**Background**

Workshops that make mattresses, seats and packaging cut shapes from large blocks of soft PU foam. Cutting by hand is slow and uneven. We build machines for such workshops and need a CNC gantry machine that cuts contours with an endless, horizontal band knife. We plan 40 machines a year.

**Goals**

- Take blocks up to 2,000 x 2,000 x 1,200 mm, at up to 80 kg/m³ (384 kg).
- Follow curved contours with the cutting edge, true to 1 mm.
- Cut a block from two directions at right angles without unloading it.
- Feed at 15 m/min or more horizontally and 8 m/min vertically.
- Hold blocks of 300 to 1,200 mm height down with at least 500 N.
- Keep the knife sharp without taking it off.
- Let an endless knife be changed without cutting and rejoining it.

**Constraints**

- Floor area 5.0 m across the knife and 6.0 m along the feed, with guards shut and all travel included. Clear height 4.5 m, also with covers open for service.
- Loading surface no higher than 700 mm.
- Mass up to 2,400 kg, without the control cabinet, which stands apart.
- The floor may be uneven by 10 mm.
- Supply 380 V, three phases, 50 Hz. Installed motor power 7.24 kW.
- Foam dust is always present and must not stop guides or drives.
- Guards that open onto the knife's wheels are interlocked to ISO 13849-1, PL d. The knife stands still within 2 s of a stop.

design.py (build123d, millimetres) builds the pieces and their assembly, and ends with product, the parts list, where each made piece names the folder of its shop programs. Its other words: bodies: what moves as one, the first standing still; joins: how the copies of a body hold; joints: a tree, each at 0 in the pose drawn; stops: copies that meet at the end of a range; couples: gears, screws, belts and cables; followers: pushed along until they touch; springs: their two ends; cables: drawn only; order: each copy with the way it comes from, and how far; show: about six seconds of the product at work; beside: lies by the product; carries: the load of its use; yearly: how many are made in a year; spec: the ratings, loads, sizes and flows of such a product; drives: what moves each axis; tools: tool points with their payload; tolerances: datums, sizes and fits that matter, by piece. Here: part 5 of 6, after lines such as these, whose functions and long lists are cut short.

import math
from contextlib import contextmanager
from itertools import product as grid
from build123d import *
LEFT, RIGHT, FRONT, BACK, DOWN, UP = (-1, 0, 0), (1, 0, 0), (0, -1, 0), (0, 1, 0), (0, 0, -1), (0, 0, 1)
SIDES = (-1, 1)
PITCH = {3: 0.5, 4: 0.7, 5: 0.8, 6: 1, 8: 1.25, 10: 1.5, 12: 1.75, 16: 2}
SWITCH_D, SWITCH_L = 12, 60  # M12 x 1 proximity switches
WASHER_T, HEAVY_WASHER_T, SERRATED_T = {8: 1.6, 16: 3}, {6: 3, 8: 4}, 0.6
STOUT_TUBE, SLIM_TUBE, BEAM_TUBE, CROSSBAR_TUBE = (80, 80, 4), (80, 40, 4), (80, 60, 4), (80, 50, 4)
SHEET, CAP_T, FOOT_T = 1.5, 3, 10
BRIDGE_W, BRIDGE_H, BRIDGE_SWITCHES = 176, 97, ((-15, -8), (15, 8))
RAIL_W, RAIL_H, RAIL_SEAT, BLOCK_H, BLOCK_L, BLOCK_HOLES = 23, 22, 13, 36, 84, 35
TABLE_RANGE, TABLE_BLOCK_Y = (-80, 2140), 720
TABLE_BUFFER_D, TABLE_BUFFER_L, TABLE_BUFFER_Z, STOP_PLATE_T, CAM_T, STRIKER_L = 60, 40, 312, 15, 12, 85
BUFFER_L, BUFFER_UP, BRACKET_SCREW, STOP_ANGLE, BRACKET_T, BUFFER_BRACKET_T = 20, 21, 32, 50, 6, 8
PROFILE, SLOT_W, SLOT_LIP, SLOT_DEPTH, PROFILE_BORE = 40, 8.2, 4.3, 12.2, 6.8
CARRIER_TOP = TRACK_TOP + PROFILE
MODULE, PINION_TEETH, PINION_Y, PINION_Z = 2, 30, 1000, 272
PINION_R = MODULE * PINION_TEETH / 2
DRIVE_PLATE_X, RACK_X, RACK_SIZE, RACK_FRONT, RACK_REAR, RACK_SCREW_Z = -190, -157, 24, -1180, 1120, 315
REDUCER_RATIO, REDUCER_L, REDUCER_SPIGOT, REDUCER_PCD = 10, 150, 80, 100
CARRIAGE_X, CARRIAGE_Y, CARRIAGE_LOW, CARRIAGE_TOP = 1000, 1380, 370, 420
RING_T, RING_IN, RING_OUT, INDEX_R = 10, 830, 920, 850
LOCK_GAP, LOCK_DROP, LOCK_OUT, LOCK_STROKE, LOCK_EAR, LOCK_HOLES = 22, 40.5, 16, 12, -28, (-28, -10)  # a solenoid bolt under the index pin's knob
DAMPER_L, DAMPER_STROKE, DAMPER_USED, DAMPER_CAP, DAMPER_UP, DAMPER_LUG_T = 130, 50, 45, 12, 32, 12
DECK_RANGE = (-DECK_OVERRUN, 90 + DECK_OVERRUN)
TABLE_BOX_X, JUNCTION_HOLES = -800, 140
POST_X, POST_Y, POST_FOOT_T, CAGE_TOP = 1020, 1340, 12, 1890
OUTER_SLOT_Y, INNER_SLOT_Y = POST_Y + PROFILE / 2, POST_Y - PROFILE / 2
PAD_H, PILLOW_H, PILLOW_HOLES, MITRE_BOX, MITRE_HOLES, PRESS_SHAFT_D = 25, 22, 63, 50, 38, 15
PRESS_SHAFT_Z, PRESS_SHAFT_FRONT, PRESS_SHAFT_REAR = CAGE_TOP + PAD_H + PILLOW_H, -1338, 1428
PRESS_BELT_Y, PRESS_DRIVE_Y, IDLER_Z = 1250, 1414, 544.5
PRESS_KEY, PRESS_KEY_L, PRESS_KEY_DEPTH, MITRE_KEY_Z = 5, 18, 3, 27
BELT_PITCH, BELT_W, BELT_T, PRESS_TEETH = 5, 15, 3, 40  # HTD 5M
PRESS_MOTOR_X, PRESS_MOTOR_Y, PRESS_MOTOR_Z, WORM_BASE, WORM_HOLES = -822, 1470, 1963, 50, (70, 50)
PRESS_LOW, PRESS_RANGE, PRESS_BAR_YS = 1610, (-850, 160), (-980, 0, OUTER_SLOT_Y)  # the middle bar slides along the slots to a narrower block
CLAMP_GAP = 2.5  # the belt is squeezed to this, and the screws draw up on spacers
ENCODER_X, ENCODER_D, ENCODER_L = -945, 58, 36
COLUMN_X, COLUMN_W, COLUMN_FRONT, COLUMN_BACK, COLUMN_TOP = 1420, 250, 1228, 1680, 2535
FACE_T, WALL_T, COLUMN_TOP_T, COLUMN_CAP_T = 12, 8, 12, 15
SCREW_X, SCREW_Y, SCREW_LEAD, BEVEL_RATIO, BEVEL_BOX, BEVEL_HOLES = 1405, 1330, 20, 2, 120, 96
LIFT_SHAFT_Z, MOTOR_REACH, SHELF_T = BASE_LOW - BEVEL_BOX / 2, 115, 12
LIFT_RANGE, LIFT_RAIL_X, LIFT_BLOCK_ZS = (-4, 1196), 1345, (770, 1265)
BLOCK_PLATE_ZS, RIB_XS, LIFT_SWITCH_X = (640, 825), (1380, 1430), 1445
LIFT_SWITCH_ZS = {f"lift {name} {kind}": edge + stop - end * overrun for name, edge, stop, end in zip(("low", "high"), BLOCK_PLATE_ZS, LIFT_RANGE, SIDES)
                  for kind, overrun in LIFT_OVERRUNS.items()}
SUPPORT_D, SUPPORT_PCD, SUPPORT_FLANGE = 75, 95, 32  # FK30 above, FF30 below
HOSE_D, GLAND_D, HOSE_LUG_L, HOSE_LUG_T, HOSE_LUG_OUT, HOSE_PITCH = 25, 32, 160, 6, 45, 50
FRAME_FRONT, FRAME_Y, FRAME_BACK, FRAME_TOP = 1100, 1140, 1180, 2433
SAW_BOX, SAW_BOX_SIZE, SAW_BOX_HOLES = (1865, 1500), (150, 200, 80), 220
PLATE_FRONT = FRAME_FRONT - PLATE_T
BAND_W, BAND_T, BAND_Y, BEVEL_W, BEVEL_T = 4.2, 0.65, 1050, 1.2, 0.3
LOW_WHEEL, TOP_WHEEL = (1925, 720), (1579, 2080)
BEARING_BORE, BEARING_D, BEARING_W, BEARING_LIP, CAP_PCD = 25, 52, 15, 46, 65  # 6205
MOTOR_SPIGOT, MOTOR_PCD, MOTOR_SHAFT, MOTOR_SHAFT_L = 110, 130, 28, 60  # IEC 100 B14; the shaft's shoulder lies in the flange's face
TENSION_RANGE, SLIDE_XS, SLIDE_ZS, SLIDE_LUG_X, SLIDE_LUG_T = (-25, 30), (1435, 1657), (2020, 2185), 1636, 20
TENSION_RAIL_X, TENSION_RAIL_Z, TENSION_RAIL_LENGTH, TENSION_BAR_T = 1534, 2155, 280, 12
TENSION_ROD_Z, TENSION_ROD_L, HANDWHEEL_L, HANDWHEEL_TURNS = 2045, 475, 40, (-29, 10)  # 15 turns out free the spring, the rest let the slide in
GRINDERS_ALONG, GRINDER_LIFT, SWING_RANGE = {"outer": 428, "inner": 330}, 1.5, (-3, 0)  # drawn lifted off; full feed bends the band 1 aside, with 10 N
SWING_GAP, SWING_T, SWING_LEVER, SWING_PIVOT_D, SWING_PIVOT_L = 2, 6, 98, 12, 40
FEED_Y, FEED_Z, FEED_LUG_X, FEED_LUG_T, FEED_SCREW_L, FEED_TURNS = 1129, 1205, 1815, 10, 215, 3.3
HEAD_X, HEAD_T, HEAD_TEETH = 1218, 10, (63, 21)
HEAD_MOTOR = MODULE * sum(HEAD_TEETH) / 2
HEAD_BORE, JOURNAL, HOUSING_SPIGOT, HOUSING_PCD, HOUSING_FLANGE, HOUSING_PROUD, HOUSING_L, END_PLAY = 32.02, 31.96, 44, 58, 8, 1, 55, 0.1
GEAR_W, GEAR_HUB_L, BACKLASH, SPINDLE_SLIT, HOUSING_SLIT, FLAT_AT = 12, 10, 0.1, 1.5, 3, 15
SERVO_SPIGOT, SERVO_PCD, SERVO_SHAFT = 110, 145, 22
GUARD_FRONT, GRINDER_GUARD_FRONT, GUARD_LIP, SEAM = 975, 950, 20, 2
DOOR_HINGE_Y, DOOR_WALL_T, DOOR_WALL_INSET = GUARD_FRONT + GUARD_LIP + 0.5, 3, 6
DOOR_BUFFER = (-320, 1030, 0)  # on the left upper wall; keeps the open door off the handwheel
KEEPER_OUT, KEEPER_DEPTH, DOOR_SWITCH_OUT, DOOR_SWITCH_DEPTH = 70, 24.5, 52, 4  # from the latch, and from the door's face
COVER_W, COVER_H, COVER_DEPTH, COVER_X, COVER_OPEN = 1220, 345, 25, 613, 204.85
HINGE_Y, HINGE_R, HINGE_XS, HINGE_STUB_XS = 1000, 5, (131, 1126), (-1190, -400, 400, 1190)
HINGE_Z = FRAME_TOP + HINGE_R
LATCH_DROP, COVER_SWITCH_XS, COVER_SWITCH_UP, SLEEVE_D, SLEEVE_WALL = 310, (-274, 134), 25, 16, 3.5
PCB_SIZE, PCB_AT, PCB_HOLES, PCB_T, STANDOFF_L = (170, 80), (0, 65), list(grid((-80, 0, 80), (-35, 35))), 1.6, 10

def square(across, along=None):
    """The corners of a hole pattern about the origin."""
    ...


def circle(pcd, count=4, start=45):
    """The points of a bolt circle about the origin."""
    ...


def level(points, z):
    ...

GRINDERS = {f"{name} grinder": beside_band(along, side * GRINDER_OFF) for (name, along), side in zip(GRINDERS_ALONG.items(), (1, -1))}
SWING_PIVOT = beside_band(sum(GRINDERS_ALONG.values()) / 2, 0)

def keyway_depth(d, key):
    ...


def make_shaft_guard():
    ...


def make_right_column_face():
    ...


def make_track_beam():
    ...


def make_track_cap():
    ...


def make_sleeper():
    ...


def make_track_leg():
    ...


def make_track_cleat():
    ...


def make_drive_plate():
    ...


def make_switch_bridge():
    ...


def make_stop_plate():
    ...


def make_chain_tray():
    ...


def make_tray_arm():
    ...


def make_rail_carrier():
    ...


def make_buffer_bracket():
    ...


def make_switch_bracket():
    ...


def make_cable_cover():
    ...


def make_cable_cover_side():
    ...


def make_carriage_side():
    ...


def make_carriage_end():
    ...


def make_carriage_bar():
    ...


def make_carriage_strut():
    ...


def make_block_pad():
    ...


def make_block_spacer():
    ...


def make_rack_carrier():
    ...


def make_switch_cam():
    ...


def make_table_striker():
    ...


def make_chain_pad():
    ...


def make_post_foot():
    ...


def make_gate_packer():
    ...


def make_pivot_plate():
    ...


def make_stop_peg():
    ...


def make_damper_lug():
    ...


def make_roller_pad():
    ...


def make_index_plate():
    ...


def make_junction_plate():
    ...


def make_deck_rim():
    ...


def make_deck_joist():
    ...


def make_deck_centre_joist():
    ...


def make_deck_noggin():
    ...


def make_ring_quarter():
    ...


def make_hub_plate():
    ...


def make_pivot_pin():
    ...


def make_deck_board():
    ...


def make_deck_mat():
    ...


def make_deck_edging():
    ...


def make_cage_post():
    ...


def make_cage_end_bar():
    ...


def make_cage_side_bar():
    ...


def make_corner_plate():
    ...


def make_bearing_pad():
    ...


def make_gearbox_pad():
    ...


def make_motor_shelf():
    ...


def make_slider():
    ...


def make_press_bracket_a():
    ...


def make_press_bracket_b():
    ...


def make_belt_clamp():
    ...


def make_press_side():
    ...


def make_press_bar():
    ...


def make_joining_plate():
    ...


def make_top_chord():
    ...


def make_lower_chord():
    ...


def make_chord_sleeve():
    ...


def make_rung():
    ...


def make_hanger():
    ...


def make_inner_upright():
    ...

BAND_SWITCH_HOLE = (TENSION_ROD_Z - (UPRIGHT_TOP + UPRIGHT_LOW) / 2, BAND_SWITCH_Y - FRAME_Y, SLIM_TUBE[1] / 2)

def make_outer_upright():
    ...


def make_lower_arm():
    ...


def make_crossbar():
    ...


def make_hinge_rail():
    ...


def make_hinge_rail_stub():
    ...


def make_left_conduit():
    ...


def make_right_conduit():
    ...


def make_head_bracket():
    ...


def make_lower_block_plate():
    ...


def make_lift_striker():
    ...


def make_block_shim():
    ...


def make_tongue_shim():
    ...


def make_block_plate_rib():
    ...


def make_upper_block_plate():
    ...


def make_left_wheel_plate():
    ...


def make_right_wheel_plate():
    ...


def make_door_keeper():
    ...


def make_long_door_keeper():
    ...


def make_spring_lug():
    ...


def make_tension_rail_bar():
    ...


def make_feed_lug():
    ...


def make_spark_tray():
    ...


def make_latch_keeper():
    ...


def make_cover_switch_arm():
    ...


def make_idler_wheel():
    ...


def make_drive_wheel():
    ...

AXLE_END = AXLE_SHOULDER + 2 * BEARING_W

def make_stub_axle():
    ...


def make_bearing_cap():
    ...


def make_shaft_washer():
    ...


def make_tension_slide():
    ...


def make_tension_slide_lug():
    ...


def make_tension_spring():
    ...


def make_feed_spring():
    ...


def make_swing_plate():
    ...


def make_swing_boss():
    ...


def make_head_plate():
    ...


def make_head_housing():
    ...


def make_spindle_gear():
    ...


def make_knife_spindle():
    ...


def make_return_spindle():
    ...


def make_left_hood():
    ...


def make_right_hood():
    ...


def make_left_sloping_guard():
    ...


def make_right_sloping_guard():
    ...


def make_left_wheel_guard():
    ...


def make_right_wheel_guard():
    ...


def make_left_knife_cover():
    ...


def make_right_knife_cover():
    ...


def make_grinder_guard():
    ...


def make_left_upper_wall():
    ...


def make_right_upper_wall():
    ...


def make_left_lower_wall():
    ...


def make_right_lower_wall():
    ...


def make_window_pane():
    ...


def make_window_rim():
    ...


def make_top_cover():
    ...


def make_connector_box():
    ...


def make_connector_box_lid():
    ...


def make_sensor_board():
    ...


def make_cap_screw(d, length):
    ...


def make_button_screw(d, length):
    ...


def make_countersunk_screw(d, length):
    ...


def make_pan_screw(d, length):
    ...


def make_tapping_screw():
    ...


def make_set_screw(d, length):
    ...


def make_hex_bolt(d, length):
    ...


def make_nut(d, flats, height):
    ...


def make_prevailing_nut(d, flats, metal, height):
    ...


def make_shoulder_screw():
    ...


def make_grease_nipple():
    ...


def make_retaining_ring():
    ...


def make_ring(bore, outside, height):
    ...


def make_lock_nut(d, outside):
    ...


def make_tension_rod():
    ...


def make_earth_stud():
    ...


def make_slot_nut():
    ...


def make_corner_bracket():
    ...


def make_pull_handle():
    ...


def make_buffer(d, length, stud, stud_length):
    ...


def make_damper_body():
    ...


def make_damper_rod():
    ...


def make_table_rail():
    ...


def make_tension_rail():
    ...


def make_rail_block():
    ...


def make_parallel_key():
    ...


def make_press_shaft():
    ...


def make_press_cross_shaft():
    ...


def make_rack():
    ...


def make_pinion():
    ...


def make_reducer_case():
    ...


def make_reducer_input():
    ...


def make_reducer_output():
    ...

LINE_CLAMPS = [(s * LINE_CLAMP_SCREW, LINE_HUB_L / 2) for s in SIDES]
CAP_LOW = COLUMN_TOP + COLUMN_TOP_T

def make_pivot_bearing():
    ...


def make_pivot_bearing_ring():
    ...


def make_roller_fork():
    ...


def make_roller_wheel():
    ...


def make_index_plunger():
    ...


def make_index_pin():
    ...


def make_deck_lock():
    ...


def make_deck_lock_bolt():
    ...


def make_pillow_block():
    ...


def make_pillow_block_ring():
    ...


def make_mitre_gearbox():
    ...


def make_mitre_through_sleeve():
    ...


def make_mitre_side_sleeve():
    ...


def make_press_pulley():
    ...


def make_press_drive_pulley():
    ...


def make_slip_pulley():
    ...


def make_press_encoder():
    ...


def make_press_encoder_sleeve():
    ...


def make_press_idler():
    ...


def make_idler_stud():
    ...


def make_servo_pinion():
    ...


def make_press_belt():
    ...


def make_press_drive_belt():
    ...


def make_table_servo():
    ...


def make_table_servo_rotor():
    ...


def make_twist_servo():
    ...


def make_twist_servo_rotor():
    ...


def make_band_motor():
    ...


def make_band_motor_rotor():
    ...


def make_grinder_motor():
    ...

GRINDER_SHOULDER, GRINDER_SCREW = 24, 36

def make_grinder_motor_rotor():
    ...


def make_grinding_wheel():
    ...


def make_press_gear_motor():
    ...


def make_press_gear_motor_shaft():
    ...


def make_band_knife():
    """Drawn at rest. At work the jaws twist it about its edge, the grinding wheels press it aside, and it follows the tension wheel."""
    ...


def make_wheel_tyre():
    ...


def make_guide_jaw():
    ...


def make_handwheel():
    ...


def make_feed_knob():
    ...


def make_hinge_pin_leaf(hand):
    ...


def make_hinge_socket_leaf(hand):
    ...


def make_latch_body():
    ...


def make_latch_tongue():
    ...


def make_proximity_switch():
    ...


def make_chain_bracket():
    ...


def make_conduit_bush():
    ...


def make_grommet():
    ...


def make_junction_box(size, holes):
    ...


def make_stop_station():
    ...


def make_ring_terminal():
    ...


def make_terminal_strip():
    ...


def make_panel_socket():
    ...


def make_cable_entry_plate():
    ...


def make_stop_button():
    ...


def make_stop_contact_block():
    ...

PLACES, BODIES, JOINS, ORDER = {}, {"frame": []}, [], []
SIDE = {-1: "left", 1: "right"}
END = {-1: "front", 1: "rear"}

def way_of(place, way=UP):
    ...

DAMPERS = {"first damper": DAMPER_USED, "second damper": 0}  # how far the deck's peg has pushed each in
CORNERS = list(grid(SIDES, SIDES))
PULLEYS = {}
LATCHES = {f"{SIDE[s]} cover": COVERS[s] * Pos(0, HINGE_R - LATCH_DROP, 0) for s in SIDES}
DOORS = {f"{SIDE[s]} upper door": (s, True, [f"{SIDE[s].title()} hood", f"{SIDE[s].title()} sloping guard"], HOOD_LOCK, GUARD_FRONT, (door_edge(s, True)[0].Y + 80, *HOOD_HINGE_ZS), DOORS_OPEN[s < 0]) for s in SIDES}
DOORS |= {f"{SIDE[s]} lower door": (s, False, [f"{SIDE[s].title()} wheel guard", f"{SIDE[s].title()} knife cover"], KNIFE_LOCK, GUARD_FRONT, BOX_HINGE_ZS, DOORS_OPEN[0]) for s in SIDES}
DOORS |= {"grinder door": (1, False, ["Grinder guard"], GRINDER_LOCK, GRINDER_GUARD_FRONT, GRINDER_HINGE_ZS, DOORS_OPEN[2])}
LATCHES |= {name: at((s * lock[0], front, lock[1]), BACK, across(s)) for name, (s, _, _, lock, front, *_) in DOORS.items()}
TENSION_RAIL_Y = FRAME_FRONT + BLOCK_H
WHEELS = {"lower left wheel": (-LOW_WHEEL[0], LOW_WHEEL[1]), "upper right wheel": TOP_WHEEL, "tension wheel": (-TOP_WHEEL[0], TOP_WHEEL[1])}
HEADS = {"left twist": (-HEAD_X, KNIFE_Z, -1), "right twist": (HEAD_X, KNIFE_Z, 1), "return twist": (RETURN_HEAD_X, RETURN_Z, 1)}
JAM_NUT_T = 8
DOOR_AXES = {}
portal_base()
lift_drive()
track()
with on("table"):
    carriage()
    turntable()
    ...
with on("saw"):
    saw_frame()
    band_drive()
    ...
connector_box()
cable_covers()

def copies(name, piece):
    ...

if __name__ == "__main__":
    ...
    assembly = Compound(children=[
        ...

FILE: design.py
        *copies("Right column face", make_right_column_face()),  # Right column face
        *copies("Stop station", make_stop_station()),  # Stop station
        *copies("Shaft guard", make_shaft_guard()),  # Shaft guard
        *copies("Track beam", make_track_beam()),  # Track beam
        *copies("Sleeper", make_sleeper()),  # Sleeper
        *copies("Track cap", make_track_cap()),  # Track cap
        *copies("Track leg", make_track_leg()),  # Track leg
        *copies("Track cleat", make_track_cleat()),  # Track cleat
        *copies("Drive plate", make_drive_plate()),  # Drive plate
        *copies("Switch bridge", make_switch_bridge()),  # Switch bridge
        *copies("Stop plate", make_stop_plate()),  # Stop plate
        *copies("Tray arm", make_tray_arm()),  # Tray arm
        *copies("Chain tray", make_chain_tray()),  # Chain tray
        *copies("Rail carrier", make_rail_carrier()),  # Rail carrier
        *copies("Table rail", make_table_rail()),  # Table rail
        *copies("Table rail block", make_rail_block()),  # Table rail block
        *copies("Table buffer", make_buffer(TABLE_BUFFER_D, TABLE_BUFFER_L, 10, 14)),  # Table buffer
        *copies("Proximity switch", make_proximity_switch()),  # Proximity switch
        *copies("Fixed chain bracket", make_chain_bracket()),  # Fixed chain bracket
        *copies("Reducer case", make_reducer_case()),  # Reducer case
        *copies("Reducer input", make_reducer_input()),  # Reducer input
        *copies("Reducer output", make_reducer_output()),  # Reducer output
        *copies("Table servo", make_table_servo()),  # Table servo
        *copies("Table servo rotor", make_table_servo_rotor()),  # Table servo rotor
        *copies("Pinion", make_pinion()),  # Pinion
        *copies("Shaft washer", make_shaft_washer()),  # Shaft washer
        *copies("Block spacer", make_block_spacer()),  # Block spacer
        *copies("Carriage side", make_carriage_side()),  # Carriage side
        *copies("Carriage bar", make_carriage_bar()),  # Carriage bar
        *copies("Carriage end", make_carriage_end()),  # Carriage end
        *copies("Carriage strut", make_carriage_strut()),  # Carriage strut
        *copies("Post foot", make_post_foot()),  # Post foot
        *copies("Junction plate", make_junction_plate()),  # Junction plate
        *copies("Block pad", make_block_pad()),  # Block pad
        *copies("Roller pad", make_roller_pad()),  # Roller pad
        *copies("Pivot plate", make_pivot_plate()),  # Pivot plate
        *copies("Stop peg", make_stop_peg()),  # Stop peg
        *copies("Index plate", make_index_plate()),  # Index plate
        *copies("Damper lug", make_damper_lug()),  # Damper lug
        *copies("Switch cam", make_switch_cam()),  # Switch cam
        *copies("Table striker", make_table_striker()),  # Table striker
        *copies("Chain pad", make_chain_pad()),  # Chain pad
        *copies("Rack carrier", make_rack_carrier()),  # Rack carrier
        *copies("Rack", make_rack()),  # Rack
        *copies("Moving chain bracket", make_chain_bracket()),  # Moving chain bracket
        *copies("Junction box", make_junction_box((80, 120, 55), JUNCTION_HOLES)),  # Junction box
        *copies("Ring terminal", make_ring_terminal()),  # Ring terminal
        *copies("Roller fork", make_roller_fork()),  # Roller fork
        *copies("Roller wheel", make_roller_wheel()),  # Roller wheel
        *copies("Pivot bearing", make_pivot_bearing()),  # Pivot bearing
        *copies("Pivot bearing ring", make_pivot_bearing_ring()),  # Pivot bearing ring
        *copies("Index plunger", make_index_plunger()),  # Index plunger
        *copies("Index pin", make_index_pin()),  # Index pin
        *copies("Plunger nut", make_nut(20, 30, 10)),  # Plunger nut
        *copies("Deck lock", make_deck_lock()),  # Deck lock
        *copies("Deck lock bolt", make_deck_lock_bolt()),  # Deck lock bolt
        *copies("Damper body", make_damper_body()),  # Damper body
        *copies("Damper rod", make_damper_rod()),  # Damper rod
        *copies("Deck rim", make_deck_rim()),  # Deck rim
        *copies("Deck joist", make_deck_joist()),  # Deck joist
        *copies("Deck centre joist", make_deck_centre_joist()),  # Deck centre joist
        *copies("Deck noggin", make_deck_noggin()),  # Deck noggin
        *copies("Ring quarter", make_ring_quarter()),  # Ring quarter
        *copies("Hub plate", make_hub_plate()),  # Hub plate
        *copies("Pivot pin", make_pivot_pin()),  # Pivot pin
        *copies("Deck board", make_deck_board()),  # Deck board
        *copies("Deck edging", make_deck_edging()),  # Deck edging
        *copies("Deck mat", make_deck_mat()),  # Deck mat
        *copies("Gate packer", make_gate_packer()),  # Gate packer
        *copies("Cage post", make_cage_post()),  # Cage post
        *copies("Slot nut", make_slot_nut()),  # Slot nut
        *copies("Corner bracket", make_corner_bracket()),  # Corner bracket
        *copies("Idler stud", make_idler_stud()),  # Idler stud
        *copies("Press idler", make_press_idler()),  # Press idler
        *copies("Pull handle", make_pull_handle()),  # Pull handle
        *copies("Slider", make_slider()),  # Slider
        *copies("Press bracket B", make_press_bracket_b()),  # Press bracket B
        *copies("Press bracket A", make_press_bracket_a()),  # Press bracket A
        *copies("Switch bracket", make_switch_bracket()),  # Switch bracket
        *copies("Optical switch", make_proximity_switch()),  # Optical switch
        *copies("Buffer bracket", make_buffer_bracket()),  # Buffer bracket
        *copies("Rubber buffer", make_buffer(25, BUFFER_L, 8, 8)),  # Rubber buffer
        *copies("Press side", make_press_side()),  # Press side
        *copies("Press bar", make_press_bar()),  # Press bar
        *copies("Joining plate", make_joining_plate()),  # Joining plate
        *copies("Cage side bar", make_cage_side_bar()),  # Cage side bar
        *copies("Cage end bar", make_cage_end_bar()),  # Cage end bar
        *copies("Corner plate", make_corner_plate()),  # Corner plate
        *copies("Bearing pad", make_bearing_pad()),  # Bearing pad
        *copies("Gearbox pad", make_gearbox_pad()),  # Gearbox pad
        *copies("Press shaft", make_press_shaft()),  # Press shaft
        *copies("Pillow block", make_pillow_block()),  # Pillow block
        *copies("Pillow block ring", make_pillow_block_ring()),  # Pillow block ring
        *copies("Parallel key", make_parallel_key()),  # Parallel key
        *copies("Press pulley", make_press_pulley()),  # Press pulley
        *copies("Mitre gearbox", make_mitre_gearbox()),  # Mitre gearbox
        *copies("Mitre through sleeve", make_mitre_through_sleeve()),  # Mitre through sleeve
        *copies("Mitre side sleeve", make_mitre_side_sleeve()),  # Mitre side sleeve
        *copies("Press cross shaft", make_press_cross_shaft()),  # Press cross shaft
        *copies("Press encoder", make_press_encoder()),  # Press encoder
        *copies("Press encoder sleeve", make_press_encoder_sleeve()),  # Press encoder sleeve
        *copies("Motor shelf", make_motor_shelf()),  # Motor shelf
        *copies("Press gear motor", make_press_gear_motor()),  # Press gear motor
        *copies("Press gear motor shaft", make_press_gear_motor_shaft()),  # Press gear motor shaft
        *copies("Slip pulley", make_slip_pulley()),  # Slip pulley
        *copies("Press drive pulley", make_press_drive_pulley()),  # Press drive pulley
        *copies("Press drive belt", make_press_drive_belt()),  # Press drive belt
        *copies("Press belt", make_press_belt()),  # Press belt
        *copies("Clamp spacer", make_ring(5.3, 10, CLAMP_GAP)),  # Clamp spacer
        *copies("Belt clamp", make_belt_clamp()),  # Belt clamp
        *copies("Tongue shim", make_tongue_shim()),  # Tongue shim
        *copies("Block shim", make_block_shim()),  # Block shim
        *copies("Top chord", make_top_chord()),  # Top chord
        *copies("Inner upright", make_inner_upright()),  # Inner upright
        *copies("Lower chord", make_lower_chord()),  # Lower chord
        *copies("Chord sleeve", make_chord_sleeve()),  # Chord sleeve
        *copies("Rung", make_rung()),  # Rung
        *copies("Hanger", make_hanger()),  # Hanger
        *copies("Head bracket", make_head_bracket()),  # Head bracket
        *copies("Left conduit", make_left_conduit()),  # Left conduit
        *copies("Right conduit", make_right_conduit()),  # Right conduit
        *copies("Hinge rail stub", make_hinge_rail_stub()),  # Hinge rail stub
        *copies("Hinge rail", make_hinge_rail()),  # Hinge rail
        *copies("Outer upright", make_outer_upright()),  # Outer upright
        *copies("Crossbar", make_crossbar()),  # Crossbar
        *copies("Lower arm", make_lower_arm()),  # Lower arm
        *copies("Lower block plate", make_lower_block_plate()),  # Lower block plate
        *copies("Block plate rib", make_block_plate_rib()),  # Block plate rib
        *copies("Lift striker", make_lift_striker()),  # Lift striker
        *copies("Upper block plate", make_upper_block_plate()),  # Upper block plate
        *copies("Left wheel plate", make_left_wheel_plate()),  # Left wheel plate
        *copies("Door keeper", make_door_keeper()),  # Door keeper
        *copies("Spring lug", make_spring_lug()),  # Spring lug
        *copies("Tension rail bar", make_tension_rail_bar()),  # Tension rail bar
        *copies("Latch keeper", make_latch_keeper()),  # Latch keeper
        *copies("Left-hand hinge pin", make_hinge_pin_leaf(-1)),  # Left-hand hinge pin
        *copies("Left-hand hinge socket", make_hinge_socket_leaf(-1)),  # Left-hand hinge socket
        *copies("Right-hand hinge pin", make_hinge_pin_leaf(1)),  # Right-hand hinge pin
        *copies("Right-hand hinge socket", make_hinge_socket_leaf(1)),  # Right-hand hinge socket
        *copies("Top cover", make_top_cover()),  # Top cover
        *copies("Right wheel plate", make_right_wheel_plate()),  # Right wheel plate
        *copies("Long door keeper", make_long_door_keeper()),  # Long door keeper
        *copies("Spark tray", make_spark_tray()),  # Spark tray
        *copies("Feed lug", make_feed_lug()),  # Feed lug
        *copies("Conduit bush", make_conduit_bush()),  # Conduit bush
        *copies("Grease nipple", make_grease_nipple()),  # Grease nipple
        *copies("Latch body", make_latch_body()),  # Latch body
        *copies("Latch tongue", make_latch_tongue()),  # Latch tongue
        *copies("Latch bezel", make_ring(19, 28, 5)),  # Latch bezel
        *copies("Safety switch", make_proximity_switch()),  # Safety switch
        *copies("Grommet", make_grommet()),  # Grommet
        *copies("Cover switch arm", make_cover_switch_arm()),  # Cover switch arm
        *copies("Saw junction box", make_junction_box(SAW_BOX_SIZE, SAW_BOX_HOLES)),  # Saw junction box
        *copies("Band motor", make_band_motor()),  # Band motor
        *copies("Band motor rotor", make_band_motor_rotor()),  # Band motor rotor
        *copies("Drive wheel", make_drive_wheel()),  # Drive wheel
        *copies("Wheel tyre", make_wheel_tyre()),  # Wheel tyre
        *copies("Tension rail", make_tension_rail()),  # Tension rail
        *copies("Tension rail block", make_rail_block()),  # Tension rail block
        *copies("Tension slide", make_tension_slide()),  # Tension slide
        *copies("Tension slide lug", make_tension_slide_lug()),  # Tension slide lug
        *copies("Stub axle", make_stub_axle()),  # Stub axle
        *copies("Idler wheel", make_idler_wheel()),  # Idler wheel
        *copies("Sealed 2RS bearing outer ring", make_ring(34.2, BEARING_D, BEARING_W)),  # Sealed 2RS bearing outer ring
        *copies("Sealed 2RS bearing inner ring", make_ring(BEARING_BORE, 33.6, BEARING_W)),  # Sealed 2RS bearing inner ring
        *copies("Bearing cap", make_bearing_cap()),  # Bearing cap
        *copies("Lock nut KM5, thread lock", make_lock_nut(25, 38)),  # Lock nut KM5, thread lock
        *copies("Tension rod", make_tension_rod()),  # Tension rod
        *copies("Tension spring", make_tension_spring()),  # Tension spring
        *copies("Handwheel", make_handwheel()),  # Handwheel
        *copies("Swing plate", make_swing_plate()),  # Swing plate
        *copies("Swing boss", make_swing_boss()),  # Swing boss
        *copies("Grinder motor", make_grinder_motor()),  # Grinder motor
        *copies("Grinder motor rotor", make_grinder_motor_rotor()),  # Grinder motor rotor
        *copies("Shoulder screw, thread lock", make_shoulder_screw()),  # Shoulder screw, thread lock
        *copies("Grinding wheel", make_grinding_wheel()),  # Grinding wheel
        *copies("Feed spring", make_feed_spring()),  # Feed spring
        *copies("Feed knob", make_feed_knob()),  # Feed knob
        *copies("Head plate", make_head_plate()),  # Head plate
        *copies("Head housing", make_head_housing()),  # Head housing
        *copies("Twist servo", make_twist_servo()),  # Twist servo
        *copies("Twist servo rotor", make_twist_servo_rotor()),  # Twist servo rotor
        *copies("Servo pinion", make_servo_pinion()),  # Servo pinion
        *copies("Knife spindle", make_knife_spindle()),  # Knife spindle
        *copies("Spindle gear", make_spindle_gear()),  # Spindle gear
        *copies("Guide jaw", make_guide_jaw()),  # Guide jaw
        *copies("Retaining ring", make_retaining_ring()),  # Retaining ring
        *copies("Return spindle", make_return_spindle()),  # Return spindle
        *copies("Band knife", make_band_knife()),  # Band knife
        *copies("Left upper wall", make_left_upper_wall()),  # Left upper wall
        *copies("Right-hand door hinge pin", make_hinge_pin_leaf(1)),  # Right-hand door hinge pin
        *copies("Right-hand door hinge socket", make_hinge_socket_leaf(1)),  # Right-hand door hinge socket
        *copies("Left-hand door hinge pin", make_hinge_pin_leaf(-1)),  # Left-hand door hinge pin
        *copies("Left-hand door hinge socket", make_hinge_socket_leaf(-1)),  # Left-hand door hinge socket
        *copies("Left hood", make_left_hood()),  # Left hood
        *copies("Left sloping guard", make_left_sloping_guard()),  # Left sloping guard
        *copies("Right upper wall", make_right_upper_wall()),  # Right upper wall
        *copies("Right hood", make_right_hood()),  # Right hood
        *copies("Right sloping guard", make_right_sloping_guard()),  # Right sloping guard
        *copies("Left lower wall", make_left_lower_wall()),  # Left lower wall
        *copies("Left wheel guard", make_left_wheel_guard()),  # Left wheel guard
        *copies("Left knife cover", make_left_knife_cover()),  # Left knife cover
        *copies("Right lower wall", make_right_lower_wall()),  # Right lower wall
        *copies("Right wheel guard", make_right_wheel_guard()),  # Right wheel guard
        *copies("Right knife cover", make_right_knife_cover()),  # Right knife cover
        *copies("Grinder guard", make_grinder_guard()),  # Grinder guard
        *copies("Window pane", make_window_pane()),  # Window pane
        *copies("Window rim", make_window_rim()),  # Window rim
        *copies("Connector box", make_connector_box()),  # Connector box
        *copies("Standoff", make_ring(3, 4.2, STANDOFF_L)),  # Standoff
        *copies("Earth stud", make_earth_stud()),  # Earth stud
        *copies("Sensor board", make_sensor_board()),  # Sensor board
        *copies("Terminal strip", make_terminal_strip()),  # Terminal strip
        *copies("Power socket", make_panel_socket()),  # Power socket
        *copies("Signal socket", make_panel_socket()),  # Signal socket
        *copies("Cable entry plate", make_cable_entry_plate()),  # Cable entry plate
        *copies("Connector box lid", make_connector_box_lid()),  # Connector box lid
        *copies("Stop button", make_stop_button()),  # Stop button
        *copies("Stop contact block", make_stop_contact_block()),  # Stop contact block
        *copies("Cable cover", make_cable_cover()),  # Cable cover
        *copies("Cable cover side", make_cable_cover_side()),  # Cable cover side
        *copies("Button screw M5x10", make_button_screw(5, 10)),  # Button screw M5x10
        *copies("Button screw M5x12", make_button_screw(5, 12)),  # Button screw M5x12
        *copies("Button screw M6x10", make_button_screw(6, 10)),  # Button screw M6x10
        *copies("Cap screw M4x12, thread lock", make_cap_screw(4, 12)),  # Cap screw M4x12, thread lock
        *copies("Cap screw M4x16, thread lock", make_cap_screw(4, 16)),  # Cap screw M4x16, thread lock
        *copies("Cap screw M4x60", make_cap_screw(4, 60)),  # Cap screw M4x60
        *copies("Cap screw M5x10", make_cap_screw(5, 10)),  # Cap screw M5x10
        *copies("Cap screw M5x16", make_cap_screw(5, 16)),  # Cap screw M5x16
        *copies("Cap screw M5x20", make_cap_screw(5, 20)),  # Cap screw M5x20
        *copies("Cap screw M6x10, thread lock", make_cap_screw(6, 10)),  # Cap screw M6x10, thread lock
        *copies("Cap screw M6x12", make_cap_screw(6, 12)),  # Cap screw M6x12
        *copies("Cap screw M6x16", make_cap_screw(6, 16)),  # Cap screw M6x16
        *copies("Cap screw M6x16, thread lock", make_cap_screw(6, 16)),  # Cap screw M6x16, thread lock
        *copies("Cap screw M6x20", make_cap_screw(6, 20)),  # Cap screw M6x20
        *copies("Cap screw M6x25", make_cap_screw(6, 25)),  # Cap screw M6x25
        *copies("Cap screw M6x25, thread lock", make_cap_screw(6, 25)),  # Cap screw M6x25, thread lock
        *copies("Cap screw M6x50", make_cap_screw(6, 50)),  # Cap screw M6x50
        *copies("Cap screw M6x60", make_cap_screw(6, 60)),  # Cap screw M6x60
        *copies("Cap screw M8x16", make_cap_screw(8, 16)),  # Cap screw M8x16
        *copies("Cap screw M8x20", make_cap_screw(8, 20)),  # Cap screw M8x20
        *copies("Cap screw M8x25", make_cap_screw(8, 25)),  # Cap screw M8x25
        *copies("Cap screw M8x25, thread lock", make_cap_screw(8, 25)),  # Cap screw M8x25, thread lock
        *copies("Cap screw M8x30, thread lock", make_cap_screw(8, 30)),  # Cap screw M8x30, thread lock
        *copies("Cap screw M8x35", make_cap_screw(8, 35)),  # Cap screw M8x35
        *copies("Cap screw M8x60", make_cap_screw(8, 60)),  # Cap screw M8x60
        *copies("Cap screw M8x130", make_cap_screw(8, 130)),  # Cap screw M8x130
        *copies("Cap screw M8x140", make_cap_screw(8, 140)),  # Cap screw M8x140
        *copies("Cap screw M10x25", make_cap_screw(10, 25)),  # Cap screw M10x25
        *copies("Cap screw M10x25, thread lock", make_cap_screw(10, 25)),  # Cap screw M10x25, thread lock
        *copies("Cap screw M10x30, thread lock", make_cap_screw(10, 30)),  # Cap screw M10x30, thread lock
        *copies("Cap screw M10x35, thread lock", make_cap_screw(10, 35)),  # Cap screw M10x35, thread lock
        *copies("Countersunk screw M4x25", make_countersunk_screw(4, 25)),  # Countersunk screw M4x25
        *copies("Countersunk screw M8x35", make_countersunk_screw(8, 35)),  # Countersunk screw M8x35
        *copies("Countersunk screw M8x80", make_countersunk_screw(8, 80)),  # Countersunk screw M8x80
        *copies("Heavy washer M6", make_ring(6.4, 17, HEAVY_WASHER_T[6])),  # Heavy washer M6
        *copies("Heavy washer M8", make_ring(8.4, 21, HEAVY_WASHER_T[8])),  # Heavy washer M8
        *copies("Hex bolt M8x25, thread lock", make_hex_bolt(8, 25)),  # Hex bolt M8x25, thread lock
        *copies("Hex bolt M8x100", make_hex_bolt(8, 100)),  # Hex bolt M8x100
        *copies("Hex bolt M12x25", make_hex_bolt(12, 25)),  # Hex bolt M12x25
        *copies("Hex bolt M12x40", make_hex_bolt(12, 40)),  # Hex bolt M12x40
        *copies("Hex bolt M16x40", make_hex_bolt(16, 40)),  # Hex bolt M16x40
        *copies("Nut M5", make_nut(5, 8, 4.7)),  # Nut M5
        *copies("Nut M8", make_nut(8, 13, 6.8)),  # Nut M8
        *copies("Nut M12", make_nut(12, 18, 10.8)),  # Nut M12
        *copies("Pan screw M3x6", make_pan_screw(3, 6)),  # Pan screw M3x6
        *copies("Prevailing nut M8", make_prevailing_nut(8, 13, 6.8, 9.2)),  # Prevailing nut M8
        *copies("Prevailing nut M16", make_prevailing_nut(16, 24, 14.8, 19.6)),  # Prevailing nut M16
        *copies("Serrated washer M5", make_ring(5.3, 10, SERRATED_T)),  # Serrated washer M5
        *copies("Set screw M4x4, thread lock", make_set_screw(4, 4)),  # Set screw M4x4, thread lock
        *copies("Set screw M4x6, thread lock", make_set_screw(4, 6)),  # Set screw M4x6, thread lock
        *copies("Set screw M5x8, thread lock", make_set_screw(5, 8)),  # Set screw M5x8, thread lock
        *copies("Set screw M5x16, thread lock", make_set_screw(5, 16)),  # Set screw M5x16, thread lock
        *copies("Set screw M6x6, thread lock", make_set_screw(6, 6)),  # Set screw M6x6, thread lock
        *copies("Set screw M6x8, thread lock", make_set_screw(6, 8)),  # Set screw M6x8, thread lock
        *copies("Set screw M8x12, thread lock", make_set_screw(8, 12)),  # Set screw M8x12, thread lock
        *copies("Tapping screw 4.2x9.5", make_tapping_screw()),  # Tapping screw 4.2x9.5
        *copies("Thin nut M16", make_nut(16, 24, JAM_NUT_T)),  # Thin nut M16
        *copies("Washer M8", make_ring(8.4, 16, WASHER_T[8])),  # Washer M8
        *copies("Washer M16", make_ring(17, 30, WASHER_T[16])),  # Washer M16
    ])

BLUE, CREAM, RED, ORANGE = "#17579f paint", "#cfcdbd paint", "#c8402e paint", "#d0522c paint"

ALUMINIUM, BLACK, BRIGHT, ZINC = "aluminium", "blackened steel", "steel", "zinc steel"
S235, DC01, C45, AL6061, AL6063 = "mild steel S235", "steel DC01", "steel C45", "aluminium 6061-T6", "aluminium 6063-T6"

MADE = [
    (S235, BLUE, """Tie, Tie cap, Cleat pad, Gearbox shelf, Outrigger, Outrigger end, Outrigger cap, Outrigger deck, Foot plate, Column pad, Column base, Left column face,
        Right column face, Column side, End bearing shelf, Column back, Column top, Column cap, Column gusset, Buffer lug, Hose lug, Track beam, Track cap, Sleeper, Track leg,
        Track cleat, Drive plate, Switch bridge, Stop plate, Tray arm, Chain tray, Carriage side, Carriage end, Carriage bar, Carriage strut, Block pad, Rack carrier, Switch cam,
        Table striker, Chain pad, Post foot, Pivot plate, Stop peg, Damper lug, Roller pad, Index plate, Junction plate, Deck rim, Deck joist, Deck centre joist, Deck noggin,
        Ring quarter, Hub plate, Pivot pin, Top chord, Lower chord, Chord sleeve, Rung, Hanger, Inner upright, Outer upright, Lower arm, Crossbar, Hinge rail, Hinge rail stub,
        Left conduit, Right conduit, Head bracket, Lower block plate, Block plate rib, Lift striker, Upper block plate, Left wheel plate, Right wheel plate, Door keeper,
        Long door keeper, Spark tray, Feed lug, Spring lug, Tension rail bar, Latch keeper, Cover switch arm, Tension slide, Tension slide lug, Swing plate, Swing boss"""),
    (DC01, CREAM, """Left hood, Right hood, Left sloping guard, Right sloping guard, Left wheel guard, Right wheel guard, Left knife cover, Right knife cover,
        Grinder guard, Left upper wall, Right upper wall, Left lower wall, Right lower wall, Top cover, Connector box, Connector box lid"""),
    (DC01, BLUE, "Hand hole cover, Shaft guard"),
    (DC01, ORANGE, "Cable cover, Cable cover side"),
    (DC01, ZINC, "Column shim, Block shim, Tongue shim"),
    (S235, ZINC, "Buffer bracket, Switch bracket, Motor shelf, Belt clamp, Gate packer, Bearing cap, Shaft washer, Head plate"),
    (C45, BLACK, "Nut block, Stub axle, Spindle gear"),
    (C45, BRIGHT, "Knife spindle, Return spindle"),
    ("phosphor bronze", "bronze", "Head housing"),
    (AL6063, ALUMINIUM, "Rail carrier, Cage post, Cage end bar, Cage side bar, Press side, Press bar, Press bracket A, Press bracket B"),
    (AL6063, RED, "Deck edging"),
    (AL6061, ALUMINIUM, "Block spacer, Corner plate, Joining plate, Bearing pad, Gearbox pad, Idler wheel, Drive wheel"),
    ("PA6", "#d9c878 plastic", "Slider"),
    ("plywood", "plywood", "Deck board"),
    ("rubber", "#4a4648 rubber", "Deck mat"),
    ("rubber", "black rubber", "Window rim"),
    ("PC", "#30363a plastic", "Window pane"),
    ("spring steel", BLACK, "Tension spring, Feed spring"),
    ("FR4", "green plastic", "Sensor board"),
]
PIECES = {name: {"folder": name.lower().replace(" ", "_"), "material": material, "finish": finish}
          for material, finish, names in MADE for name in (" ".join(n.split()) for n in names.split(","))}


def thread(male, d, points, way, length, pitch=None):
    return [{"male": male, "d": d, "pitch": pitch or PITCH[d], "from": list(p), "to": list(Vector(p) + Vector(way) * length)} for p in points]


def tapped(*args):
    return thread(False, *args)


def buy(title, *parts, material="steel"):
    """One bought article; each of its parts is a name, a finish, grams and, if it has any, threads."""
    for name, finish, grams, *threads in parts:
        PIECES[name] = {"bought": title, "finish": finish, "material": material, "grams": grams, **({"threads": sum(threads, [])} if threads else {})}


STANDARDS = {"Cap screw": "ISO4762", "Button screw": "ISO7380", "Countersunk screw": "ISO10642", "Pan screw": "ISO7045", "Tapping screw": "TAPPING",
             "Set screw": "ISO4026", "Hex bolt": "ISO4017", "Nut": "ISO4032", "Thin nut": "ISO4035", "Prevailing nut": "ISO7040", "Washer": "ISO7089"}
PIECES.update({name: {"bought": f"{STANDARDS[kind]} {size}"} for name in PLACES for kind, _, size in [name.split(",")[0].rpartition(" ")] if kind in STANDARDS and not size.isalpha()})
PIECES.update({name: {"bought": title} for name, title in (("Dowel", "ISO2338 10x40"), ("Tension rod", f"ROD M16x{TENSION_ROD_L}"), ("Standoff", "STANDOFF M3x10"),
                                                           ("Earth stud", "STUD M5x12"), ("Plunger nut", "ISO4035 M20x1.5"),
                                                           ("Sealed 2RS bearing inner ring", "BEARING 6205"), ("Sealed 2RS bearing outer ring", "BEARING 6205"))})
PIECES["Stub axle"]["threads"] = thread(True, 25, [(0, 0, AXLE_END + 1)], UP, 9, 1.5)
PIECES["Left upper wall"]["threads"] = tapped(8, [DOOR_BUFFER], UP, DOOR_WALL_T)
PIECES["Damper lug"]["threads"] = tapped(20, [(0, DAMPER_UP, 0)], UP, DAMPER_LUG_T, 1.5)
for name, points, way, length in (
        ("Left column face", [(LIFT_SWITCH_X, z, 0) for z in LIFT_SWITCH_ZS.values()], UP, FACE_T), ("Switch bridge", level(BRIDGE_SWITCHES, 0), UP, 3),
        ("Switch bracket", [(0, 0, BUFFER_UP)], BACK, BRACKET_T), ("Outer upright", [BAND_SWITCH_HOLE], DOWN, SLIM_TUBE[2]),
        ("Cover switch arm", [(0, HINGE_Y + 15 - FRAME_Y, COVER_SWITCH_UP)], BACK, 3),
        *[(name, [(0, front + KEEPER_DEPTH - PLATE_FRONT, KEEPER_OUT - DOOR_SWITCH_OUT)], BACK, 3) for name, front in (("Door keeper", GUARD_FRONT), ("Long door keeper", GRINDER_GUARD_FRONT))]):
    PIECES[name]["threads"] = tapped(SWITCH_D, points, way, length, 1)

ORIGIN, MOTOR_BLACK, GREY = [(0, 0, 0)], "black paint", "grey paint"
BLOCK_THREADS = tapped(6, level(square(BLOCK_HOLES), BLOCK_H), DOWN, 9)
buy("profile rail HGR25 x 3840, holes at 120, with two HGL25CA blocks", ("Table rail", BRIGHT, 12300), ("Table rail block", BRIGHT, 510, BLOCK_THREADS))
buy("profile rail HGR25 x 1830, holes at 120, with two HGL25CA blocks", ("Lift rail", BLACK, 5900), ("Lift rail block", BLACK, 510, BLOCK_THREADS))
buy("profile rail HGR25 x 280, holes at 120, with two HGL25CA blocks", ("Tension rail", BRIGHT, 900), ("Tension rail block", BRIGHT, 510, BLOCK_THREADS))
buy("rack set, module 2: rack 24 x 24 x 2300 and pinion of 30 teeth", ("Rack", BLACK, 9400), ("Pinion", BLACK, 610))
buy("planetary gearbox size 120, 10:1", ("Reducer case", GREY, 4800, tapped(8, level(circle(REDUCER_PCD), 0), DOWN, 18), tapped(8, level(circle(SERVO_PCD), -REDUCER_L), UP, 18)),
    ("Reducer input", BRIGHT, 800), ("Reducer output", BRIGHT, 1900, tapped(10, [(0, 0, 53)], DOWN, 22)))
buy("spiral bevel gearbox size 120, 2:1, with through shaft and shaft cover", ("Bevel gearbox", GREY, 7500), ("Bevel input", BRIGHT, 900), ("Bevel output", BRIGHT, 1100))
buy("spiral bevel gearbox size 120, 1:1, with through shaft and servo flange", ("Centre gearbox", GREY, 9500, tapped(8, [(x, MOTOR_REACH, z) for x, z in circle(SERVO_PCD)], FRONT, 18)),
    ("Centre through shaft", BRIGHT, 1000), ("Centre input", BRIGHT, 950))
buy("jaw coupling 55 x 70, bores 20 and 22", ("Jaw coupling", ALUMINIUM, 380, tapped(8, [(-27.5, 0, z) for z in (15, 55)], RIGHT, 16.5)), material="aluminium")
buy("ball screw 40 x 20 with flanged nut and wipers", ("Ball screw", BRIGHT, 20500, thread(True, 30, [(0, 0, CAP_LOW + SUPPORT_FLANGE - 1)], UP, 16, 1.5)), ("Ball nut", BRIGHT, 2100))
buy("support unit FK30 with paired angular-contact bearings", ("Screw support", BLACK, 1800), ("Screw support sleeve", BRIGHT, 600))
buy("support unit FF30 with ball bearing", ("End bearing", BLACK, 850), ("End bearing ring", BRIGHT, 150))
buy("line shaft 50 x 1275 with two elastomer couplings and split clamp hubs, bore 20, 60 N m", ("Line shaft", ALUMINIUM, 2100),
    ("Line shaft shell", ALUMINIUM, 85, tapped(6, [(0.5, y, z) for y, z in LINE_CLAMPS], RIGHT, 17)), material="aluminium")
buy("polyurethane buffer 30 x 6, M8 stud", ("Lift buffer", "#b5651d rubber", 14, thread(True, 8, ORIGIN, DOWN, 12)), material="rubber")
buy("rubber buffer 60 x 40, M10 stud", ("Table buffer", "black rubber", 190, thread(True, 10, ORIGIN, DOWN, 14)), material="rubber")
buy("hydraulic shock absorber M20 x 1.5, stroke 50, 60 J, with return spring", ("Damper body", BLACK, 240, thread(True, 20, ORIGIN, DOWN, DAMPER_L, 1.5)), ("Damper rod", "chrome", 40))
buy("fixed end bracket with strain relief, and drag chain 25 x 50, R 75, 1400 long", ("Fixed chain bracket", "black plastic", 30), material="PA6-GF30")
buy("moving end bracket with strain relief, for drag chain 25 x 50", ("Moving chain bracket", "black plastic", 30), material="PA6-GF30")
buy("grease nipple DIN 71412 A, M6", ("Grease nipple", ZINC, 4, thread(True, 6, ORIGIN, DOWN, 5.5)))
buy("shoulder screw ISO 7379, 12 x 40, M10", ("Shoulder screw, thread lock", BLACK, 60, thread(True, 10, ORIGIN, DOWN, 16)))
buy("retaining ring DIN 471, 32 x 1.5", ("Retaining ring", BLACK, 3.5), material="spring steel")
buy("serrated lock washer DIN 6798 A 5.3", ("Serrated washer M5", ZINC, 0.3))
buy("heavy washer DIN 7349 M6", ("Heavy washer M6", ZINC, 5))
buy("heavy washer DIN 7349 M8", ("Heavy washer M8", ZINC, 9))
buy("spacer ring 5.3 x 10 x 2.5", ("Clamp spacer", ZINC, 1))
buy("lock nut KM6", ("Lock nut KM6, thread lock", BRIGHT, 43, tapped(30, ORIGIN, UP, 7, 1.5)))
buy("lock nut KM5", ("Lock nut KM5, thread lock", BRIGHT, 28, tapped(25, ORIGIN, UP, 7, 1.5)))
buy("flange bearing UCF206", ("Pivot bearing", "green paint", 800), ("Pivot bearing ring", BRIGHT, 300, tapped(6, [(22, 0, 35.5)], LEFT, 7)))
buy("fixed castor 45 x 20, hardened steel, with two ball bearings, 400 kg", ("Roller fork", ZINC, 130), ("Roller wheel", BRIGHT, 210))
buy("sprung index plunger M20 x 1.5, pin 12, with a sensor that is on when the pin is right out, PNP, 24 V", ("Index plunger", BLACK, 110, thread(True, 20, ORIGIN, UP, 30, 1.5)), ("Index pin", "black plastic", 90))
buy("locking solenoid, bolt 8, stroke 12, sprung out when dead, 24 V 0.4 A", ("Deck lock", BLACK, 600), ("Deck lock bolt", BRIGHT, 16))
KEYWAY_TOP = keyway_depth(PRESS_SHAFT_D, PRESS_KEY)
SLEEVE_THREAD = tapped(4, [(KEYWAY_TOP, 0, 30)], RIGHT, 16 - KEYWAY_TOP)
buy("keyed shaft C45, 15 h9, DIN 6885 keyway, 2766 long", ("Press shaft", BRIGHT, 3520))
buy("keyed shaft C45, 15 h9, DIN 6885 keyway, 2004 long", ("Press cross shaft", BRIGHT, 2550))
buy("parallel key DIN 6885 B 5 x 5 x 18", ("Parallel key", BRIGHT, 3.5))
buy("pillow block bearing KP002", ("Pillow block", "zinc", 80), ("Pillow block ring", BRIGHT, 45, tapped(4, [(12, 0, 13)], LEFT, 4.5)))
buy("mitre gearbox size 50, 1:1, keyed hollow shafts 15", ("Mitre gearbox", "dark grey paint", 240), ("Mitre through sleeve", BRIGHT, 160, SLEEVE_THREAD), ("Mitre side sleeve", BRIGHT, 75, SLEEVE_THREAD))
buy("timing pulley 5M, 40 teeth, keyed bore 15", ("Press pulley", ALUMINIUM, 140, tapped(5, [(KEYWAY_TOP, 0, 0)], RIGHT, 18.5)), material="aluminium")
buy("idler pulley 5M, 40 teeth, with ball bearing and M8 stud", ("Press idler", ALUMINIUM, 130), ("Idler stud", BLACK, 200, thread(True, 8, ORIGIN, DOWN, 10)))
buy("timing pulley 8M, 26 teeth, keyed bore 15", ("Press drive pulley", BRIGHT, 540, tapped(5, [(KEYWAY_TOP, 0, 0)], RIGHT, 18.5)))
buy("timing pulley 8M, 26 teeth, on a friction torque limiter set to 29 N m, keyed bore 15", ("Slip pulley", BRIGHT, 760, tapped(5, [(KEYWAY_TOP, 0, 0)], RIGHT, 9)))
buy("absolute multi-turn encoder 58, hollow shaft 15, with torque arm, SSI, 24 V", ("Press encoder", MOTOR_BLACK, 260), ("Press encoder sleeve", BRIGHT, 90, tapped(4, [(12, 0, ENCODER_L / 2 + 5)], LEFT, 4.5)), material="aluminium")
buy("spur gear, module 2, 21 teeth, bore 14", ("Servo pinion", BLACK, 150, tapped(4, [(7, 0, GEAR_W + 4)], RIGHT, 7)))
buy("toothed belt 5M x 15, steel cord, 2985 long", ("Press belt", "black rubber", 190), material="rubber")
buy("toothed belt 608-8M-20, high-torque grade, 1400 N", ("Press drive belt", "black rubber", 70), material="rubber")
buy("AC servo motor 1 kW, 6.4 N m, 1500 rpm, with absolute encoder and 10 N m spring brake", ("Table servo", MOTOR_BLACK, 6600), ("Table servo rotor", BRIGHT, 1900))
buy("AC servo motor 1.8 kW, 11.5 N m, 1500 rpm, with absolute encoder, thermal protector and 20 N m brake", ("Lift servo", MOTOR_BLACK, 8200), ("Lift servo rotor", BRIGHT, 3000))
buy("AC servo motor 400 W, 1.27 N m, 3000 rpm, with absolute encoder", ("Twist servo", MOTOR_BLACK, 1000), ("Twist servo rotor", BRIGHT, 400))
buy("induction motor IEC 100 B14, 3 kW, 20 N m, 1440 rpm, 380 V, with 32 N m spring brake", ("Band motor", BLUE, 23000, tapped(8, level(circle(MOTOR_PCD), 0), DOWN, 18)), ("Band motor rotor", BRIGHT, 9000, tapped(10, [(0, 0, MOTOR_SHAFT_L)], DOWN, 22)))
buy("induction motor size 90, 60 W, 0.2 N m, 2800 rpm, 380 V", ("Grinder motor", GREY, 1900), ("Grinder motor rotor", BRIGHT, 700))
buy("worm gear motor, three-phase induction, 0.12 kW, 60:1, 23 rpm, 27 N m, 380 V, with 2 N m spring brake", ("Press gear motor", "#1c3a9a paint", 6200, tapped(6, [(x, -WORM_BASE, z) for x, z in square(*WORM_HOLES)], BACK, 13)), ("Press gear motor shaft", BRIGHT, 600))
buy("CBN bevel grinding wheel 100 x 10, 14 degrees, with hub", ("Grinding wheel", "dark grey paint", 260, tapped(5, [(6, 0, GRINDER_SCREW)], RIGHT, 9)), material="aluminium")
buy("endless band knife 10750 x 4.2 x 0.65, hardened", ("Band knife", BRIGHT, 200), material="spring steel")
buy("crowned polyurethane band wheel tyre 300 x 30", ("Wheel tyre", "#b5651d rubber", 165), material="rubber")
buy("carbide-faced band guide jaw 30 x 20 x 9.4", ("Guide jaw", "dark grey paint", 42))
buy("handwheel 190, M16 hub", ("Handwheel", "chrome", 1500, tapped(16, ORIGIN, UP, HANDWHEEL_L), tapped(6, [(8, 0, 11)], RIGHT, 11)))
buy("star knob 60 with stud M8 x 215", ("Feed knob", "chrome", 330, thread(True, 8, ORIGIN, DOWN, FEED_SCREW_L)))
for hand, (kind, paint) in grid(SIDE.values(), (("hinge", BLUE), ("door hinge", CREAM))):
    buy(f"weld-on {kind} 10 x 60, {hand} hand", (f"{hand.title()}-hand {kind} pin", paint, 35), (f"{hand.title()}-hand {kind} socket", paint, 20))
buy("quarter-turn latch M19 x 1", ("Latch body", "chrome", 45, thread(True, 19, [(0, 0, SHEET)], DOWN, 6.5, 1)), ("Latch tongue", ZINC, 40))
buy("bezel nut M19 x 1", ("Latch bezel", "chrome", 12, tapped(19, ORIGIN, UP, 5, 1)))
buy("slot nut M8 for slot 8", ("Slot nut", ZINC, 10, tapped(8, [(0, 0, -SLOT_LIP)], DOWN, 6)))
buy("die-cast corner bracket 40 x 40", ("Corner bracket", ALUMINIUM, 40), material="aluminium")
buy("pull handle, 160 centres", ("Pull handle", "black plastic", 75), material="PA6-GF30")
buy("rubber buffer 25 x 20, M8 stud", ("Rubber buffer", "black rubber", 22, thread(True, 8, ORIGIN, DOWN, 8)), material="rubber")
SWITCH_THREAD = thread(True, SWITCH_D, ORIGIN, DOWN, SWITCH_L, 1)
buy("inductive proximity switch M12 x 1, range 4, PNP, normally open, 24 V", ("Proximity switch", "chrome", 30, SWITCH_THREAD), material="brass")
buy("inductive proximity switch M12 x 1, range 4, PNP, normally closed, 24 V", ("Limit switch", "chrome", 30, SWITCH_THREAD), material="brass")
buy("fail-safe inductive switch M12 x 1, range 4, two OSSD outputs, PL d, 24 V", ("Safety switch", "chrome", 35, SWITCH_THREAD), material="brass")
buy("optical proximity switch M12 x 1 with background suppression, PNP, normally closed, 24 V", ("Optical switch", "chrome", 30, SWITCH_THREAD), material="brass")
buy("thin nut M12 x 1", ("Switch nut", "chrome", 6, tapped(SWITCH_D, ORIGIN, UP, 6, 1)), material="brass")
buy("gland M32 x 1.5 for flexible conduit 25", ("Conduit gland", "black plastic", 30, thread(True, GLAND_D, ORIGIN, DOWN, 14, 1.5)), material="PA6")
buy("gland nut M32 x 1.5", ("Gland nut", "black plastic", 6, tapped(GLAND_D, ORIGIN, UP, 7, 1.5)), material="PA6")
buy("ribbed push-in grommet for an 11 hole, cable 4", ("Grommet", "black rubber", 1.5), material="rubber")
buy("ribbed open edge bush for 30 x 40 tube", ("Conduit bush", "black plastic", 2), material="PA6")
buy("junction box 120 x 80 x 55 with terminals and glands", ("Junction box", "light grey plastic", 350), material="PC")
buy("junction box 200 x 150 x 80 with terminals, glands and a partition between power and signals", ("Saw junction box", "light grey plastic", 800), material="PC")
buy("emergency stop station, latching, two break contacts, 24 V 3 A", ("Stop station", "yellow plastic", 220), material="PC")
buy("terminal blocks 4 mm2, 32 A, with earth blocks, on a 35 mm rail", ("Terminal strip", "grey plastic", 260), material="PA6")
buy("keyed heavy-duty bulkhead socket 16B, modular, 4 contacts of 40 A, 36 of 16 A and earth, 500 V", ("Power socket", GREY, 290), material="aluminium")
buy("keyed heavy-duty bulkhead socket 16B, 72 contacts and earth, 10 A 250 V", ("Signal socket", GREY, 290), material="aluminium")
buy("crimp ring terminal M5, 2.5 mm2", ("Ring terminal", "tin", 1.5), material="copper")
buy("cable entry plate with strain relief", ("Cable entry plate", "black plastic", 50), material="PA6")
buy("emergency stop button, 22 mm, latching", ("Stop button", "red plastic", 35, thread(True, 22, ORIGIN, DOWN, 14, 1)), material="PA6")
buy("contact block, two break contacts, 24 V 3 A", ("Stop contact block", "black plastic", 40, tapped(22, ORIGIN, DOWN, 14, 1)), material="PA6")
PIECES["Band knife"]["flexible"] = PIECES["Retaining ring"]["flexible"] = True


def joint(name, kind, on_body, point, axis, moves=None, **more):
    return {"name": name, "type": kind, "on": on_body, "moves": moves or name, "at": list(point), "axis": list(axis), **more}


def follows(name, drive, first, second, ratio=None, **more):
    return {"follows": name, "drive": drive, "between": [first, second], **({"ratio": ratio} if ratio else {}), **more}


JOINTS = [
    joint("table", "slide", "frame", (0, 0, CARRIER_TOP + RAIL_H), BACK, range=TABLE_RANGE),
    joint("table pinion", "hinge", "frame", (DRIVE_PLATE_X, PINION_Y, PINION_Z), RIGHT),
    joint("table rotor", "hinge", "frame", (DRIVE_PLATE_X - REDUCER_L, PINION_Y, PINION_Z), RIGHT),
    joint("deck lock", "slide", "table", (-INDEX_R, -LOCK_GAP, CARRIAGE_TOP - LOCK_DROP), BACK, range=(-LOCK_STROKE, 0), holds_by=["Deck lock bolt-1", "Deck lock-1"]),  # its own spring keeps it under the knob
    joint("index pin", "slide", "table", (-INDEX_R, 0, CARRIAGE_TOP), UP, range=(-10, 0), after={"deck lock": -LOCK_STROKE}, holds_by=["Index pin-1", "Index plunger-1"]),  # its own spring lifts it into the ring
    joint("turntable", "hinge", "table", (0, 0, CARRIAGE_TOP + 25), UP, range=DECK_RANGE, after={"deck lock": -LOCK_STROKE, "index pin": -10}),
    *[joint(name, "slide", "table", place.position, way_of(place), range=(pushed - DAMPER_STROKE, pushed)) for (name, pushed), place in zip(DAMPERS.items(), PLACES["Damper body"])],
    *[joint(f"roller {k + 1}", "hinge", "table", place.position, way_of(place)) for k, place in enumerate(PLACES["Roller wheel"])],
    joint("hold-down", "slide", "table", (0, 0, PRESS_LOW), UP, "press", range=PRESS_RANGE),
    *[joint(f"{SIDE[s]} press shaft", "hinge", "table", (s * POST_X, 0, PRESS_SHAFT_Z), BACK) for s in SIDES],
    joint("press cross shaft", "hinge", "table", (0, OUTER_SLOT_Y, PRESS_SHAFT_Z), RIGHT),
    joint("press motor", "hinge", "table", (PRESS_MOTOR_X, PRESS_MOTOR_Y, PRESS_MOTOR_Z), BACK),
    *[joint(f"{SIDE[s]} {END[end]} idler", "hinge", "table", (s * POST_X, end * PRESS_BELT_Y, IDLER_Z), BACK) for s, end in CORNERS],
    joint("lift", "slide", "frame", (0, COLUMN_FRONT, sum(LIFT_BLOCK_ZS) / 2), UP, "saw", range=LIFT_RANGE, after={"hold-down": PRESS_RANGE[1]}),
    *[joint(f"{SIDE[s]} screw", "hinge", "frame", (s * SCREW_X, SCREW_Y, CAP_LOW), UP) for s in SIDES],
    joint("lift shaft", "hinge", "frame", (-SCREW_X, SCREW_Y, LIFT_SHAFT_Z), RIGHT),
    joint("lift rotor", "hinge", "frame", (0, SCREW_Y + MOTOR_REACH, LIFT_SHAFT_Z), BACK),
    *[joint(name, "hinge", "saw", (x + s * HOUSING_L / 2, BAND_Y, z), RIGHT, range=(-360, 360)) for name, (x, z, s) in HEADS.items()],
    *[joint(name + " rotor", "hinge", "saw", (x, BAND_Y + HEAD_MOTOR, z), RIGHT) for name, (x, z, s) in HEADS.items()],
    joint("band", "hinge", "saw", (LOW_WHEEL[0], BAND_Y, LOW_WHEEL[1]), BACK, "drive wheel"),
    joint("tension", "slide", "saw", (-TENSION_RAIL_X, TENSION_RAIL_Y - RAIL_H, TENSION_RAIL_Z), RIGHT, "tension slide", range=TENSION_RANGE, holds_by="load"),  # the band holds it against the spring
    joint("handwheel", "screw", "tension slide", (-SLIDE_LUG_X, FRAME_Y, TENSION_ROD_Z), RIGHT, pitch=PITCH[16], range=[360 * turns for turns in HANDWHEEL_TURNS],
          after={"tension": TENSION_RANGE[1]}),  # the slide comes in as the wheel is backed off
    *[joint(name, "hinge", "tension slide" if name == "tension wheel" else "saw", (x, BAND_Y, z), BACK) for name, (x, z) in WHEELS.items()],
    joint("feed knob", "screw", "saw", (FEED_LUG_X, FEED_Y, FEED_Z), RIGHT, pitch=PITCH[8], range=(-360 * FEED_TURNS, 0)),
    joint("grinder swing", "hinge", "saw", (SWING_PIVOT[0], FRAME_FRONT + SWING_PIVOT_L / 2, SWING_PIVOT[1]), BACK, range=SWING_RANGE),
    *[joint(name, "hinge", "grinder swing", (x, BAND_Y, z), BACK) for name, (x, z) in GRINDERS.items()],
    *[joint(f"{SIDE[s]} cover", "hinge", "saw", (s * COVER_X, HINGE_Y, HINGE_Z), RIGHT, range=(0, COVER_OPEN), holds_by="hand") for s in SIDES],
    *[joint(name, "hinge", "saw", *DOOR_AXES[name], range=(0, door[-1]), after={name + " latch": 90}, holds_by="hand") for name, door in DOORS.items()],
    *[joint(name + " latch", "hinge", name, place.position, way_of(place), range=(0, 90) if name in DOORS else (-90, 0), holds_by=[f"Latch tongue-{k}", f"Latch body-{k}"])
      for k, (name, place) in enumerate(LATCHES.items(), 1)],
]

COUPLES = [
    follows("table pinion", "table", "Pinion-1", "Rack-1", -math.degrees(1 / PINION_R), unit=True),
    follows("table rotor", "table pinion", "Reducer input-1", "Reducer output-1", REDUCER_RATIO, unit=True),
    *[follows(f"{SIDE[s]} screw", "lift", f"Ball screw-{k}", f"Ball nut-{k}", -360 / SCREW_LEAD, unit=True) for k, s in enumerate(SIDES, 1)],
    follows("lift shaft", "left screw", "Bevel input-1", "Bevel output-1", -BEVEL_RATIO, unit=True),
    follows("lift rotor", "lift shaft", "Centre input-1", "Centre through shaft-1", -1, unit=True),
    follows("left press shaft", "hold-down", PULLEYS[-1, 1], "Belt clamp-2", -360 / (PRESS_TEETH * BELT_PITCH), belt="Press belt-2"),
    follows("press motor", "left press shaft", PULLEYS["motor"], PULLEYS["driven"], belt="Press drive belt-1"),
    follows("press cross shaft", "left press shaft", "Mitre side sleeve-1", "Mitre through sleeve-1", 1, unit=True),
    follows("right press shaft", "press cross shaft", "Mitre through sleeve-2", "Mitre side sleeve-2", -1, unit=True),
    *[follows(f"{SIDE[s]} {END[end]} idler", f"{SIDE[s]} press shaft", f"Press idler-{k}", PULLEYS[s, end], belt=f"Press belt-{k}") for k, (s, end) in enumerate(CORNERS, 1)],
    *[follows(name + " rotor", name, f"Servo pinion-{k}", f"Spindle gear-{k}", -HEAD_TEETH[0] / HEAD_TEETH[1]) for k, name in enumerate(HEADS, 1)],
    *[follows(name, "band", f"Wheel tyre-{k}", "Wheel tyre-1", belt="Band knife-1") for k, name in enumerate(WHEELS, 2)],
]
